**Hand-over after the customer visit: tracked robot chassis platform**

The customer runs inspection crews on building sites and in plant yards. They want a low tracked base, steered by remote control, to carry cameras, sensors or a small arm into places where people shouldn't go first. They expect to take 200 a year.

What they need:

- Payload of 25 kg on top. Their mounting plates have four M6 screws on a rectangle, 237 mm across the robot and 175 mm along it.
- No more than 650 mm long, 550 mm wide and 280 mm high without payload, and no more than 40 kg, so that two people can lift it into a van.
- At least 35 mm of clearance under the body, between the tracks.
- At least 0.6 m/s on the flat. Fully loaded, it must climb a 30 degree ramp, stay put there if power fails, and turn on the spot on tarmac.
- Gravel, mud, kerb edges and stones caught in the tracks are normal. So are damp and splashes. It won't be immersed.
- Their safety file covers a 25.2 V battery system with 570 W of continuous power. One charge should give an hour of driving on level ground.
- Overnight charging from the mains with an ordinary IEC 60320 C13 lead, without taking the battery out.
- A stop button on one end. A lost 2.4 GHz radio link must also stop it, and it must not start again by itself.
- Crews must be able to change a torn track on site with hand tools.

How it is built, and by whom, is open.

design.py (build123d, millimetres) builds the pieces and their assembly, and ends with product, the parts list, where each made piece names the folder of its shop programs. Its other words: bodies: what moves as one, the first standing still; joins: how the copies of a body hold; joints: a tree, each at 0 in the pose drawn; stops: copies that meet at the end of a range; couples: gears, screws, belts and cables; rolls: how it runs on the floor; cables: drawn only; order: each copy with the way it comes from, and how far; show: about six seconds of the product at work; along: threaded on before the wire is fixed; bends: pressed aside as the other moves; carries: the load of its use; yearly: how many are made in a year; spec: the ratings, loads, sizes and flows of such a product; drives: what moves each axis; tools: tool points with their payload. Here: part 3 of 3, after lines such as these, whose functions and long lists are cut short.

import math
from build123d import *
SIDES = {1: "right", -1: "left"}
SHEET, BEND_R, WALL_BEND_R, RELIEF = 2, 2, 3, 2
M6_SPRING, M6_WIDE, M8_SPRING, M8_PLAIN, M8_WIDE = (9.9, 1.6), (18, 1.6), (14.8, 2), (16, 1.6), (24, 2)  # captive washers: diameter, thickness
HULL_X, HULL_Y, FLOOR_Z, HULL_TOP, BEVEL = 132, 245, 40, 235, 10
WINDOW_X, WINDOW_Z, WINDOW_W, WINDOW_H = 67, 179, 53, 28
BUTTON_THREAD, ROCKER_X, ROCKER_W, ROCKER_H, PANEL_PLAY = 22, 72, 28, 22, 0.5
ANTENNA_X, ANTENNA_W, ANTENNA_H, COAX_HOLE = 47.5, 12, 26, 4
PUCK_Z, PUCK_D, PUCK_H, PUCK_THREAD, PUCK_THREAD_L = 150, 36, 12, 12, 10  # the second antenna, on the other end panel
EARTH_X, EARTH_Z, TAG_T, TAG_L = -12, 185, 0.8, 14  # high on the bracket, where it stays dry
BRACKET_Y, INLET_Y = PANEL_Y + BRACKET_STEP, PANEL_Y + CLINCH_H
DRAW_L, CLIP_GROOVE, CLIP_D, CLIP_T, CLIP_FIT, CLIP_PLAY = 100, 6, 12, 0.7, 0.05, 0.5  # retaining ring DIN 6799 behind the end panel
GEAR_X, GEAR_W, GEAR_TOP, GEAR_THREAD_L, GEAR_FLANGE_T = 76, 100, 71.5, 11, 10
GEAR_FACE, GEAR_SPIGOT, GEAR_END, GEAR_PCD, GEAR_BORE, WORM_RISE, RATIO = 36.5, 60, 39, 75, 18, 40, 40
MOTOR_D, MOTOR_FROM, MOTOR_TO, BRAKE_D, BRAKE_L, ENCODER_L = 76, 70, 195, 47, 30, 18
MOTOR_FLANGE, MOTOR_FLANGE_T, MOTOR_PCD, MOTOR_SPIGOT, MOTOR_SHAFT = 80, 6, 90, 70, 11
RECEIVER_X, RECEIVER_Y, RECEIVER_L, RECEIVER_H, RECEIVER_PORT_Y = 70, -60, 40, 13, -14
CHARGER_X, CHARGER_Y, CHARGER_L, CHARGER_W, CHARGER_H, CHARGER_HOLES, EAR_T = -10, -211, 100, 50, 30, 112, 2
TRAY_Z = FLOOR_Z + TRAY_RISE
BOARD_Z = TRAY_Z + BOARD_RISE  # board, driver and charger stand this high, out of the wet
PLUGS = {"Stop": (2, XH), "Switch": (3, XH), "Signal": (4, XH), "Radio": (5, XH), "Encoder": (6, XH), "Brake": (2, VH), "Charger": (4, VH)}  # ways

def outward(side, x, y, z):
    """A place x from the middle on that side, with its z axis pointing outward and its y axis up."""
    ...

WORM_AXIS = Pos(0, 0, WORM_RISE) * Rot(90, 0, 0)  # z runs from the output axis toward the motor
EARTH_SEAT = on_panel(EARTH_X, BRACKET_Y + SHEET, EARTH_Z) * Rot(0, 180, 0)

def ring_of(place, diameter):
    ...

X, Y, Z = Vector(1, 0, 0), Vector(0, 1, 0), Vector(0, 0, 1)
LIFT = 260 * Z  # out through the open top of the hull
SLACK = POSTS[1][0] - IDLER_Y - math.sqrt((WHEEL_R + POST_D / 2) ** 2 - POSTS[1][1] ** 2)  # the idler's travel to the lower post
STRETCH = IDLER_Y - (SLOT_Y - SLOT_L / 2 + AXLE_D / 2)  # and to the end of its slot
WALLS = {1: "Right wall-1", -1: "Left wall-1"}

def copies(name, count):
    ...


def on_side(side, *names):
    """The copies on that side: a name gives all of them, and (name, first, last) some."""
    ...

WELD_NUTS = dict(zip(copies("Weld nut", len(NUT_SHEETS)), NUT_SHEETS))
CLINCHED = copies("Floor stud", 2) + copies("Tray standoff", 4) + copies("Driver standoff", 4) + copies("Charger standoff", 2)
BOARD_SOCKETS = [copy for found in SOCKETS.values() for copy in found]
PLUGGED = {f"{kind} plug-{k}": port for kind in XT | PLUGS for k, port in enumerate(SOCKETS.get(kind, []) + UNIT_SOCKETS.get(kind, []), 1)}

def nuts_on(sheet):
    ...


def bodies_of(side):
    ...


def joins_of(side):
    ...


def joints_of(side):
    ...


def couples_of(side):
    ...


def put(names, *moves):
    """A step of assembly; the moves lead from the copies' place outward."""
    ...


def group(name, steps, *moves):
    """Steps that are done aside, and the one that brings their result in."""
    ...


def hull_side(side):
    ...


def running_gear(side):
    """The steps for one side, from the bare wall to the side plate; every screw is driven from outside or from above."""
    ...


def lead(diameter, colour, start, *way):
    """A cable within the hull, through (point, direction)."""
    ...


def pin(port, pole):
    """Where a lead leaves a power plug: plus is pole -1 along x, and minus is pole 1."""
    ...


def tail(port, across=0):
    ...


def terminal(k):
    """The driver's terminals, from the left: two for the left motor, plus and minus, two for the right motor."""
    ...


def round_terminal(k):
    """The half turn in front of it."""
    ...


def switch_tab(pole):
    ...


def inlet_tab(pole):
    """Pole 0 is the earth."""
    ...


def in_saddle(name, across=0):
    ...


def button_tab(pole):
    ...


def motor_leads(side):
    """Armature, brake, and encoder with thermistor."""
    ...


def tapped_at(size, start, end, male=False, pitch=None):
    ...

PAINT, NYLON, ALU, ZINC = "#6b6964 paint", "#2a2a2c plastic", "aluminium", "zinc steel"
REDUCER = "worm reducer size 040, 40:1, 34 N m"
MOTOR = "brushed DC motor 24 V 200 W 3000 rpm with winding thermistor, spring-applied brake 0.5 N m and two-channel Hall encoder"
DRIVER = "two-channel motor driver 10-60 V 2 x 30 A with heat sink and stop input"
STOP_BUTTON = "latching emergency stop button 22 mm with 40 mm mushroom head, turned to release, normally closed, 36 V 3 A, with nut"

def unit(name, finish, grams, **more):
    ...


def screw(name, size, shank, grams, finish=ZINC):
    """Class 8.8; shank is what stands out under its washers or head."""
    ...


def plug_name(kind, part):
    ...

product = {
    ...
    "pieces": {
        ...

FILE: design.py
        **{name: {"bought": standard} for standard, names in (
            ("ISO4762 M3x6", ("Board screw",)), ("ISO4762 M4x8", ("Tray screw", "Charger screw")), ("ISO4017 M10x20", ("Clamp bolt",)),
            ("ISO10511 M4", ("Strap nut",)), ("CLINCH M3", ("Clinch nut",)), ("STUD M4x12", ("Floor stud",)), ("DIN6799 6", ("Draw clip",)),
            ("DIN6799 12", ("Shaft clip",)), ("STANDOFF M4x10", ("Tray standoff",)), ("STANDOFF M3x8", ("Board standoff",)),
            ("STANDOFF M3x18", ("Driver standoff",)), ("STANDOFF M4x18", ("Charger standoff",)),
            ("BEARING 6003", ("Inner ring", "Outer ring")), ("BEARING 6004", ("Drive inner ring", "Drive outer ring"))) for name in names},
        **{name: screw(f"socket head cap screw M6x{length} with captive {washer} washer", 6, length - thickness, grams)
           for washer, (_, thickness), screws in (
               ("spring", M6_SPRING, (("Deck screw", 12, 6), ("Arm screw", 14, 6), ("End screw", 16, 7), ("Motor screw", 16, 7),
                                      ("Housing screw", 20, 7))),
               ("large", M6_WIDE, (("Idler screw", 16, 9), ("Sprocket screw", 40, 14)))) for name, length, grams in screws},
        "Plate bolt": screw("hexagon bolt M8x25 with captive spring washer and large washer", 8, 25 - M8_SPRING[1] - M8_WIDE[1], 22),
        "Bush screw": screw("socket head cap screw M8x30 with captive spring washer", 8, 30 - M8_SPRING[1], 18),
        "Draw screw": screw("captive socket head screw M8x100, fully threaded, with washer and groove for a retaining ring", 8, DRAW_L - M8_PLAIN[1], 40),
        "Wall stud": screw("projection weld screw DIN 34817 M8x20", 8, 20, 12, "steel"),
        "Earth stud": screw("projection weld screw DIN 34817 M4x12, zinc-plated", 4, 12, 2),
        "Inlet screw": {"bought": "ISO4762 M3x6", "finish": "blackened steel"},
        "Weld nut": unit("weld nut DIN 929 M6", "steel", 3, material="cold-heading steel C10C", threads=[tapped_at(6, [0, 0, -0.9], [0, 0, 5])]),
        "Arm nut": unit("square weld nut DIN 928 M8", "steel", 7, material="cold-heading steel C10C", threads=[tapped_at(8, [0, 0, 0], [0, 0, 6.5])]),
        "Wheel insert": unit("knurled moulded-in compression limiter M6, 12 x 4", ALU, 0.8, material="aluminium 7075-T6"),
        "Wheel dowel": unit("slotted spring pin ISO 8752 5x40, zinc flake coated", ZINC, 4, material="spring steel"),
        "Earth nut": unit("nut M4 with captive toothed washer", ZINC, 1, material="cold-heading steel C10C", threads=[tapped_at(4, [0, 0, 0], [0, 0, 4])]),
        "Track cord": unit("endless aramid cord band 1305 x 69 x 1", "black rubber", 110, material="fabric", flexible=True),
        "Wire saddle": unit("self-adhesive wire saddle 12 x 12, reopening", "white plastic", 1, material="PA6"),
        "Clamp washer": unit("hardened clamping washer DIN 6340 M10", ZINC, 16, material="steel C45"),
        "Key": unit("parallel key DIN 6885 A 6x6x32", "steel", 9, material="steel C45"),
        "Arm bush": unit("bonded rubber-metal collar bush 10 x 22 x 18", ZINC, 22, material="mild steel S235"),
        "Gear case": unit(REDUCER, "#9aa3ab paint", 1450, material="aluminium A380", threads=[
            *[tapped_at(6, place.position, place.position - GEAR_THREAD_L * side * X)
              for side in SIDES for place in ring_of(outward(side, GEAR_FACE, 0, 0), GEAR_PCD)],
            *[tapped_at(6, place.position, place.position + GEAR_FLANGE_T * Y) for place in ring_of(WORM_AXIS * Pos(0, 0, MOTOR_FROM), MOTOR_PCD)]]),
        "Worm": unit(REDUCER, "steel", 200, material="case-hardening steel 16MnCr5"),
        "Worm wheel": unit(REDUCER, "bronze", 650, material="phosphor bronze"),
        "Motor": unit(MOTOR, "#1e1e20 paint", 1100, material="mild steel S235"),
        "Rotor": unit(MOTOR, "copper", 800, material="steel C45"),
        "Brake": unit(MOTOR, ZINC, 300, material="mild steel S235"),
        "Encoder": unit(MOTOR, "black plastic", 25, material="ABS"),
        "Battery": unit("lithium-ion battery pack 7S4P of 20 A cells, 25.2 V 10 Ah 80 A, with fuse, protection board and thermistor", "#2456a8 plastic", 1450),
        "Charger": unit("potted lithium charger IP67 100-240 V to 29.4 V 2 A, 60 W, class II, with mains fuse and drive-inhibit contact", "black plastic", 250),
        "Charging inlet": unit("IEC 60320 C14 inlet, flanged, 250 V 10 A", "black plastic", 12, material="PA6"),
        "Main switch": unit("snap-in rocker switch 36 V 10 A, 28 x 22 cut-out", "#7f7c77 plastic", 15, material="PA6"),
        "Stop button": unit(STOP_BUTTON, "#d8321e plastic", 45, threads=[tapped_at(BUTTON_THREAD, [0, 0, 0], [0, 0, -16], True, 1)]),
        "Button nut": unit("panel nut M22x1", "nickel", 6, material="brass C360", threads=[tapped_at(BUTTON_THREAD, [0, 0, 0], [0, 0, 3], False, 1)]),
        "Motor driver": unit(DRIVER, "#b5231c plastic", 40),
        "Driver heat sink": unit(DRIVER, ALU, 70, material="aluminium 6063-T6"),
        "Driver terminals": unit(DRIVER, "black plastic", 16),
        "Driver header": unit(DRIVER, "black plastic", 1),
        "Receiver": unit("2.4 GHz diversity radio receiver 5 V 0.1 A with fail-safe", "black plastic", 10, material="ABS"),
        "Antenna": unit("2.4 GHz on-metal block antenna with coaxial lead", "black plastic", 5),
        "Puck antenna": unit("2.4 GHz through-panel puck antenna with coaxial lead", "black plastic", 22,
                             threads=[tapped_at(PUCK_THREAD, [0, 0, 0], [0, 0, -PUCK_THREAD_L], True, 1)]),
        "Puck nut": unit("panel nut M12x1", "nickel", 2, material="brass C360", threads=[tapped_at(PUCK_THREAD, [0, 0, 0], [0, 0, 3], False, 1)]),
        "Earth tag": unit("tinned ring terminal M4", "nickel", 0.8, material="copper"),
        "Power socket": unit("XT90 board socket, 45 A, 90 A peak", "#e6b800 plastic", 7),
        "Power plug": unit("XT90 plug, 45 A, 90 A peak", "#e6b800 plastic", 7),
        "Driver socket": unit("Anderson Powerpole board socket, two poles, 45 A", "black plastic", 7),
        "Driver plug": unit("Anderson Powerpole plug, two poles, 45 A", "black plastic", 7),
        "Motor plug": unit("XT60 plug, 30 A, 60 A peak", "#e6b800 plastic", 4),
        **{f"{kind} socket": unit(plug_name(kind, "board socket"), "white plastic", 0.5) for kind in PLUGS},
        **{f"{kind} plug": unit(plug_name(kind, "plug"), "white plastic", 0.5) for kind in PLUGS},
    },
    "bodies": {"hull": ["Hull pan-1"], **bodies_of(1), **bodies_of(-1)},
    # M6 at 7 N m (9 in the wheels, 4 on the deck), M8 at 15, the idler clamps at 30; posts, road axles and wheel screws take thread locker
    # The welded hull has a zinc flake coat all over, so no steel is bare where the powder over it is masked: under posts, spacers, slides,
    # axle heads and housings, and at the earth stud. Threads and the eyes' bores stay free of both
    # The deck's powder is masked under its washers, so that it is earthed too; the plate bolts' spring washers follow the powder under them
    "joins": [
        ["Switch bracket-1", "Hull pan-1", "weld"],  # spot welds on its feet, while a jig's pins stand in button hole and window
        *[[copy, sheet, "weld"] for copy, sheet in (WELD_NUTS | {"Earth stud-1": "Switch bracket-1"}).items()],  # projection welds
        *[[copy, "Hull pan-1", "press"] for copy in CLINCHED + copies("Clinch nut", 2)],
        *[[copy, "Tray-1", "press"] for copy in copies("Board standoff", 6)],
        *joins_of(1), *joins_of(-1),
        ["Main switch-1", "Switch bracket-1", "snap"],
        ["Battery pad-1", "Hull pan-1", "glue"], ["Receiver-1", "Tray-1", "glue"], ["Antenna-1", "Switch bracket-1", "glue"],  # self-adhesive
        *[[copy, sheet, "glue"] for copy, sheet in zip(copies("Wire saddle", 6), ["Battery strap-1"] * 3 + ["Hull pan-1"] + [WALLS[1]] * 2)],
        *[[copy, "Control board-1", "solder"] for copy in BOARD_SOCKETS],
        *[[copy, port, "press"] for copy, port in PLUGGED.items()],
    ],
    "joints": joints_of(1) + joints_of(-1),
    "stops": [stop for side, name in SIDES.items() for stop in (
        {"joint": f"{name} tension", "at": -SLACK, "between": on_side(side, ("Wheel half", 2), ("Post", 2))},
        {"joint": f"{name} tension", "at": STRETCH, "between": on_side(side, "Idler axle", "Side plate")})],
    # The idler pushes the loop out only until its cord is taut; the rest of the slot is for fitting and for longer tracks
    "bends": [on_side(side, "Track cord", (name, k)) for side in SIDES for name in ("Wheel half", "Wheel cover") for k in (1, 2)],
    "couples": couples_of(1) + couples_of(-1),
    # Rated: 0.64 N m x 40 x 0.66 at 11 A. Peak, from rest: 30 A x 0.058 N m/A x 40 x 0.39. 75 rpm is 0.71 m/s
    "drives": [{"joint": f"{name} drive", "by": on_side(side, "Motor", "Rotor"), "rated": 17, "peak": 27, "speed": 450, "brake": True}
               for side, name in SIDES.items()],
    # The wheels roll on the tracks, not on the floor, and it steers by running the tracks at different speeds
    "rolls": {"along": Y, "wheels": [[f"{name} drive", *on_side(side, ("Sprocket rim", 2))] for side, name in SIDES.items()]},
    "tools": [{"on": "Deck-1", "at": [0, 0, HULL_TOP + SHEET], "payload_kg": 25}],
    "carries": [{"on": ["Deck-1"], "newtons": 250}],
    # Rails:
    #   25.2 V, 22 A rated, 60 A for three seconds: 80 A battery with its own fuse, J1, slow 40 A fuse on 85 A studs, 100 A main relay, J2,
    #     motor driver (XT90 plugs from battery to J1, a Powerpole pair at J2, 10 AWG). The fuse is the weakest link, holds 60 A for over a minute, and leaves the controller fed if it blows;
    #     a diode leads braking current back past the open relay, and a suppressor keeps the driver under 54 V
    #   25.2 V, 1.3 A: 2 A fuse, main switch (J8), stop button (J3), the charger's inhibit contact (J9), self-holding stop relay;
    #     it feeds the main relay's coil, the driver's precharge, both brakes and the driver's stop input (22 AWG)
    #   100-240 V, 0.8 A, only while charging: inlet to the fused charger (18 AWG); the earth pin to its own stud on the bracket
    #   29.4 V, 2 A: charger, J9, 5 A fuse, J1, battery (four cores with the inhibit contact's, 18 AWG)
    #   5 V, 0.5 A: converter on the control board, behind the main switch, for its controller, both encoders and the receiver
    # Loads:
    #   right and left motor: the driver's two channels, which measure the current and hold it for three seconds to 30 A at rest,
    #     falling to 18 A as the track gathers speed, and then to 11 A (XT60, 14 AWG); the controller holds the driver's continuous draw to 534 W
    #   right and left brake: J10 and J11, 0.3 A each (two cores); they grip whenever the stop relay drops or the supply fails
    #   right and left encoder and winding thermistor: J4 and J5 (six cores); the controller cuts the current back from 110 C
    #   receiver: J6 (five cores), with an antenna at each end of the hull; the driver's serial and stop inputs: J7 (four cores)
    #   stop button, mains at the charger, or a lost radio link drop the stop relay, which stays off until the transmitter arms it anew
    # Leads end at the tabs of inlet, switch and button in fully insulated receptacles, which aren't drawn
    "cables": [
        *[lead(4.5, colour, (pin("battery", pole), Z), ((pin("battery", pole) + pin("J1", pole)) / 2 + 45 * Z, Y - X), (pin("J1", pole), -Z))
          for colour, pole in (("red", -1), ("black", 1))],
        *[lead(4.5, colour, (pin("J2", pole), Z), (pin("J2", pole) + Vector(-3, 24, 24), (-0.2, 1, 0)), (terminal(3.5 + pole / 2) + 44 * Z, Y),
               *round_terminal(3.5 + pole / 2)) for colour, pole in (("red", -1), ("black", 1))],
        *motor_leads(1), *motor_leads(-1),
        lead(3, "grey", (tail("receiver"), Z), ((20, -71, 112), -X), (tail("J6"), -Z)),
        lead(3, "grey", (tail("driver"), Z), ((tail("driver") + tail("J7")) / 2 + 22 * Z, -X - Y), (tail("J7"), -Z)),
        *[lead(1.6, "red", (switch_tab(pole), Y), ((48 + 4 * pole, -178 + 3 * pole, 152), (-1, 0.4, -0.7)), (in_saddle("switch", 2.5 * pole), Y),
               (tail("J8", 2.5 * pole) + Vector(10, -8, 52), (-0.6, 0.6, -1)), (tail("J8", 2.5 * pole), -Z)) for pole in SIDES],
        *[lead(1.6, "blue", (button_tab(pole), Y), ((pole * 4 - 8, -187, 136), (-0.6, 0.3, 0.7)), ((-45 + 2 * pole, -172 + 2 * pole, 140), (-1, 0.6, -0.1)),
               (in_saddle("stop", 1.25 * pole), Y), (tail("J3", 1.25 * pole) + Vector(0, -5, 50), (0, 0.5, -1)), (tail("J3", 1.25 * pole), -Z)) for pole in SIDES],
        *[lead(2, colour, (inlet_tab(pole), Y), (inlet_tab(pole) + 12 * Y - 16 * Z, -Z), (in_saddle("mains", 3 * pole), -Z),
               ((CHARGER_X - CHARGER_L / 2, CHARGER_Y - 10 - 3 * pole, BOARD_Z + 20), X)) for colour, pole in (("brown", -1), ("blue", 1))],
        lead(2, "#7fae2a", (inlet_tab(0), Y), ((-66, -198, 184), X), ((EARTH_SEAT * Pos(TAG_L, 0, 2.2)).position, X)),  # earth
        lead(5, "black", ((CHARGER_X + CHARGER_L / 2 - 15, CHARGER_Y, BOARD_Z + CHARGER_H), Z), ((10, -180, 150), (-0.7, 0.8, 0)), (in_saddle("charger"), Y),
             (tail("J9") + Vector(3, -6, 45), (-0.2, 0.5, -1)), (tail("J9"), -Z)),
        lead(1.2, "black", ((RECEIVER_X + 11, RECEIVER_Y, TRAY_Z + 8), X), ((114, -75, 120), (0.1, -0.2, 1)), (in_saddle("near aerial"), -Y),
             ((72, -185, 202), (-1, -0.4, 0)), ((ANTENNA_X, BRACKET_Y + 12, WINDOW_Z), -Y), ((ANTENNA_X, BRACKET_Y, WINDOW_Z), -Y)),  # coaxial
        lead(1.2, "black", ((RECEIVER_X, RECEIVER_Y + RECEIVER_L / 2, TRAY_Z + 8), Y), ((121, -5, 110), (0, 0.1, 1)), (in_saddle("far aerial"), Y),
             ((40, 160, 200), (-0.8, 1, -0.3)), ((0, HULL_Y - PUCK_THREAD_L, PUCK_Z), Y)),  # coaxial
    ],
    "order": [
        put(["Hull pan-1"]),
        put(nuts_on("Hull pan-1"), -20 * Z),
        put(CLINCHED, -30 * Z),
        put(copies("Clinch nut", 2), 40 * Y, LIFT),
        *group("bracket", [put(["Switch bracket-1"]), put(["Earth stud-1"], -30 * Y)], 40 * Y, LIFT),
        *hull_side(1), *hull_side(-1),
        *running_gear(1), *running_gear(-1),
        put(["Charging inlet-1"], 35 * Y, 10 * X, LIFT),
        put(copies("Inlet screw", 2), 40 * Y, LIFT),
        put(["Charger-1"], 2 * Z, 60 * Y, LIFT),
        put(copies("Charger screw", 2), 35 * Z, 40 * Y, LIFT),
        put(["Main switch-1", "Stop button-1"], -60 * Y),
        put(["Button nut-1"], 55 * Y, LIFT),
        put(["Antenna-1"], -30 * Y),
        put(["Puck antenna-1"], 30 * Y),
        put(["Puck nut-1"], -45 * Y, LIFT),
        put(["Earth tag-1"], 30 * Y, LIFT),
        put(["Earth nut-1"], 30 * Y, LIFT),
        *group("electronics", [
            put(["Tray-1"]),
            put(copies("Board standoff", 6), -20 * Z),
            *group("board", [put(["Control board-1"]), put(BOARD_SOCKETS, 30 * Z)], 40 * Z),
            put(copies("Board screw", 6), 40 * Z),
            put(["Receiver-1"], 40 * Z)], 4 * Z, -80 * Y, LIFT),
        put(copies("Tray screw", 4), LIFT),
        put(["Motor driver-1", "Driver heat sink-1", "Driver terminals-1", "Driver header-1"], LIFT),
        put(copies("Board screw", 10)[6:], LIFT),
        put(["Battery pad-1"], LIFT),
        put(["Battery-1"], LIFT),
        put(["Battery strap-1"], LIFT),
        put(copies("Strap nut", 2), LIFT),
        put(copies("Wire saddle", 3), LIFT),
        put(["Wire saddle-4"], 35 * Y, LIFT),
        put(copies("Wire saddle", 6)[4:], -30 * X, LIFT),
        put(list(PLUGGED), LIFT),
        put(["Deck-1"], 60 * Z),
        put(copies("Deck screw", 4), 20 * Z),
    ],
    "show": [
        {"move": {"roll": 600}, "seconds": 2},
        {"move": {"roll": -300}, "seconds": 2.5},
        {"move": {"roll": 0}, "seconds": 1.5},
    ],
    "spec": {
        "size": [487, 569, 245], "grams": 30000,
        "volts": 25.2, "watts": 570,  # the battery's, and both motors at their rating with their brakes
        "work": [{"drive": "right draw screw", "by": "hand", "out": "right tension", "travel": 49, "newtons": 200}],  # 100 N in each run of the track
        "loads": [{"joint": "right drive", "newton_metres": 47},  # a running track is blocked at 30 A; the limit is 18 A, but the rotor's momentum comes on top
                  {"on": "Sprocket-1", "newtons": 1200, "way": -Y},  # both runs of the track, with a stone under a free span
                  {"on": "Road wheel-1", "newtons": 290, "way": Z}],  # robot and payload, balanced on a kerb
    },
}
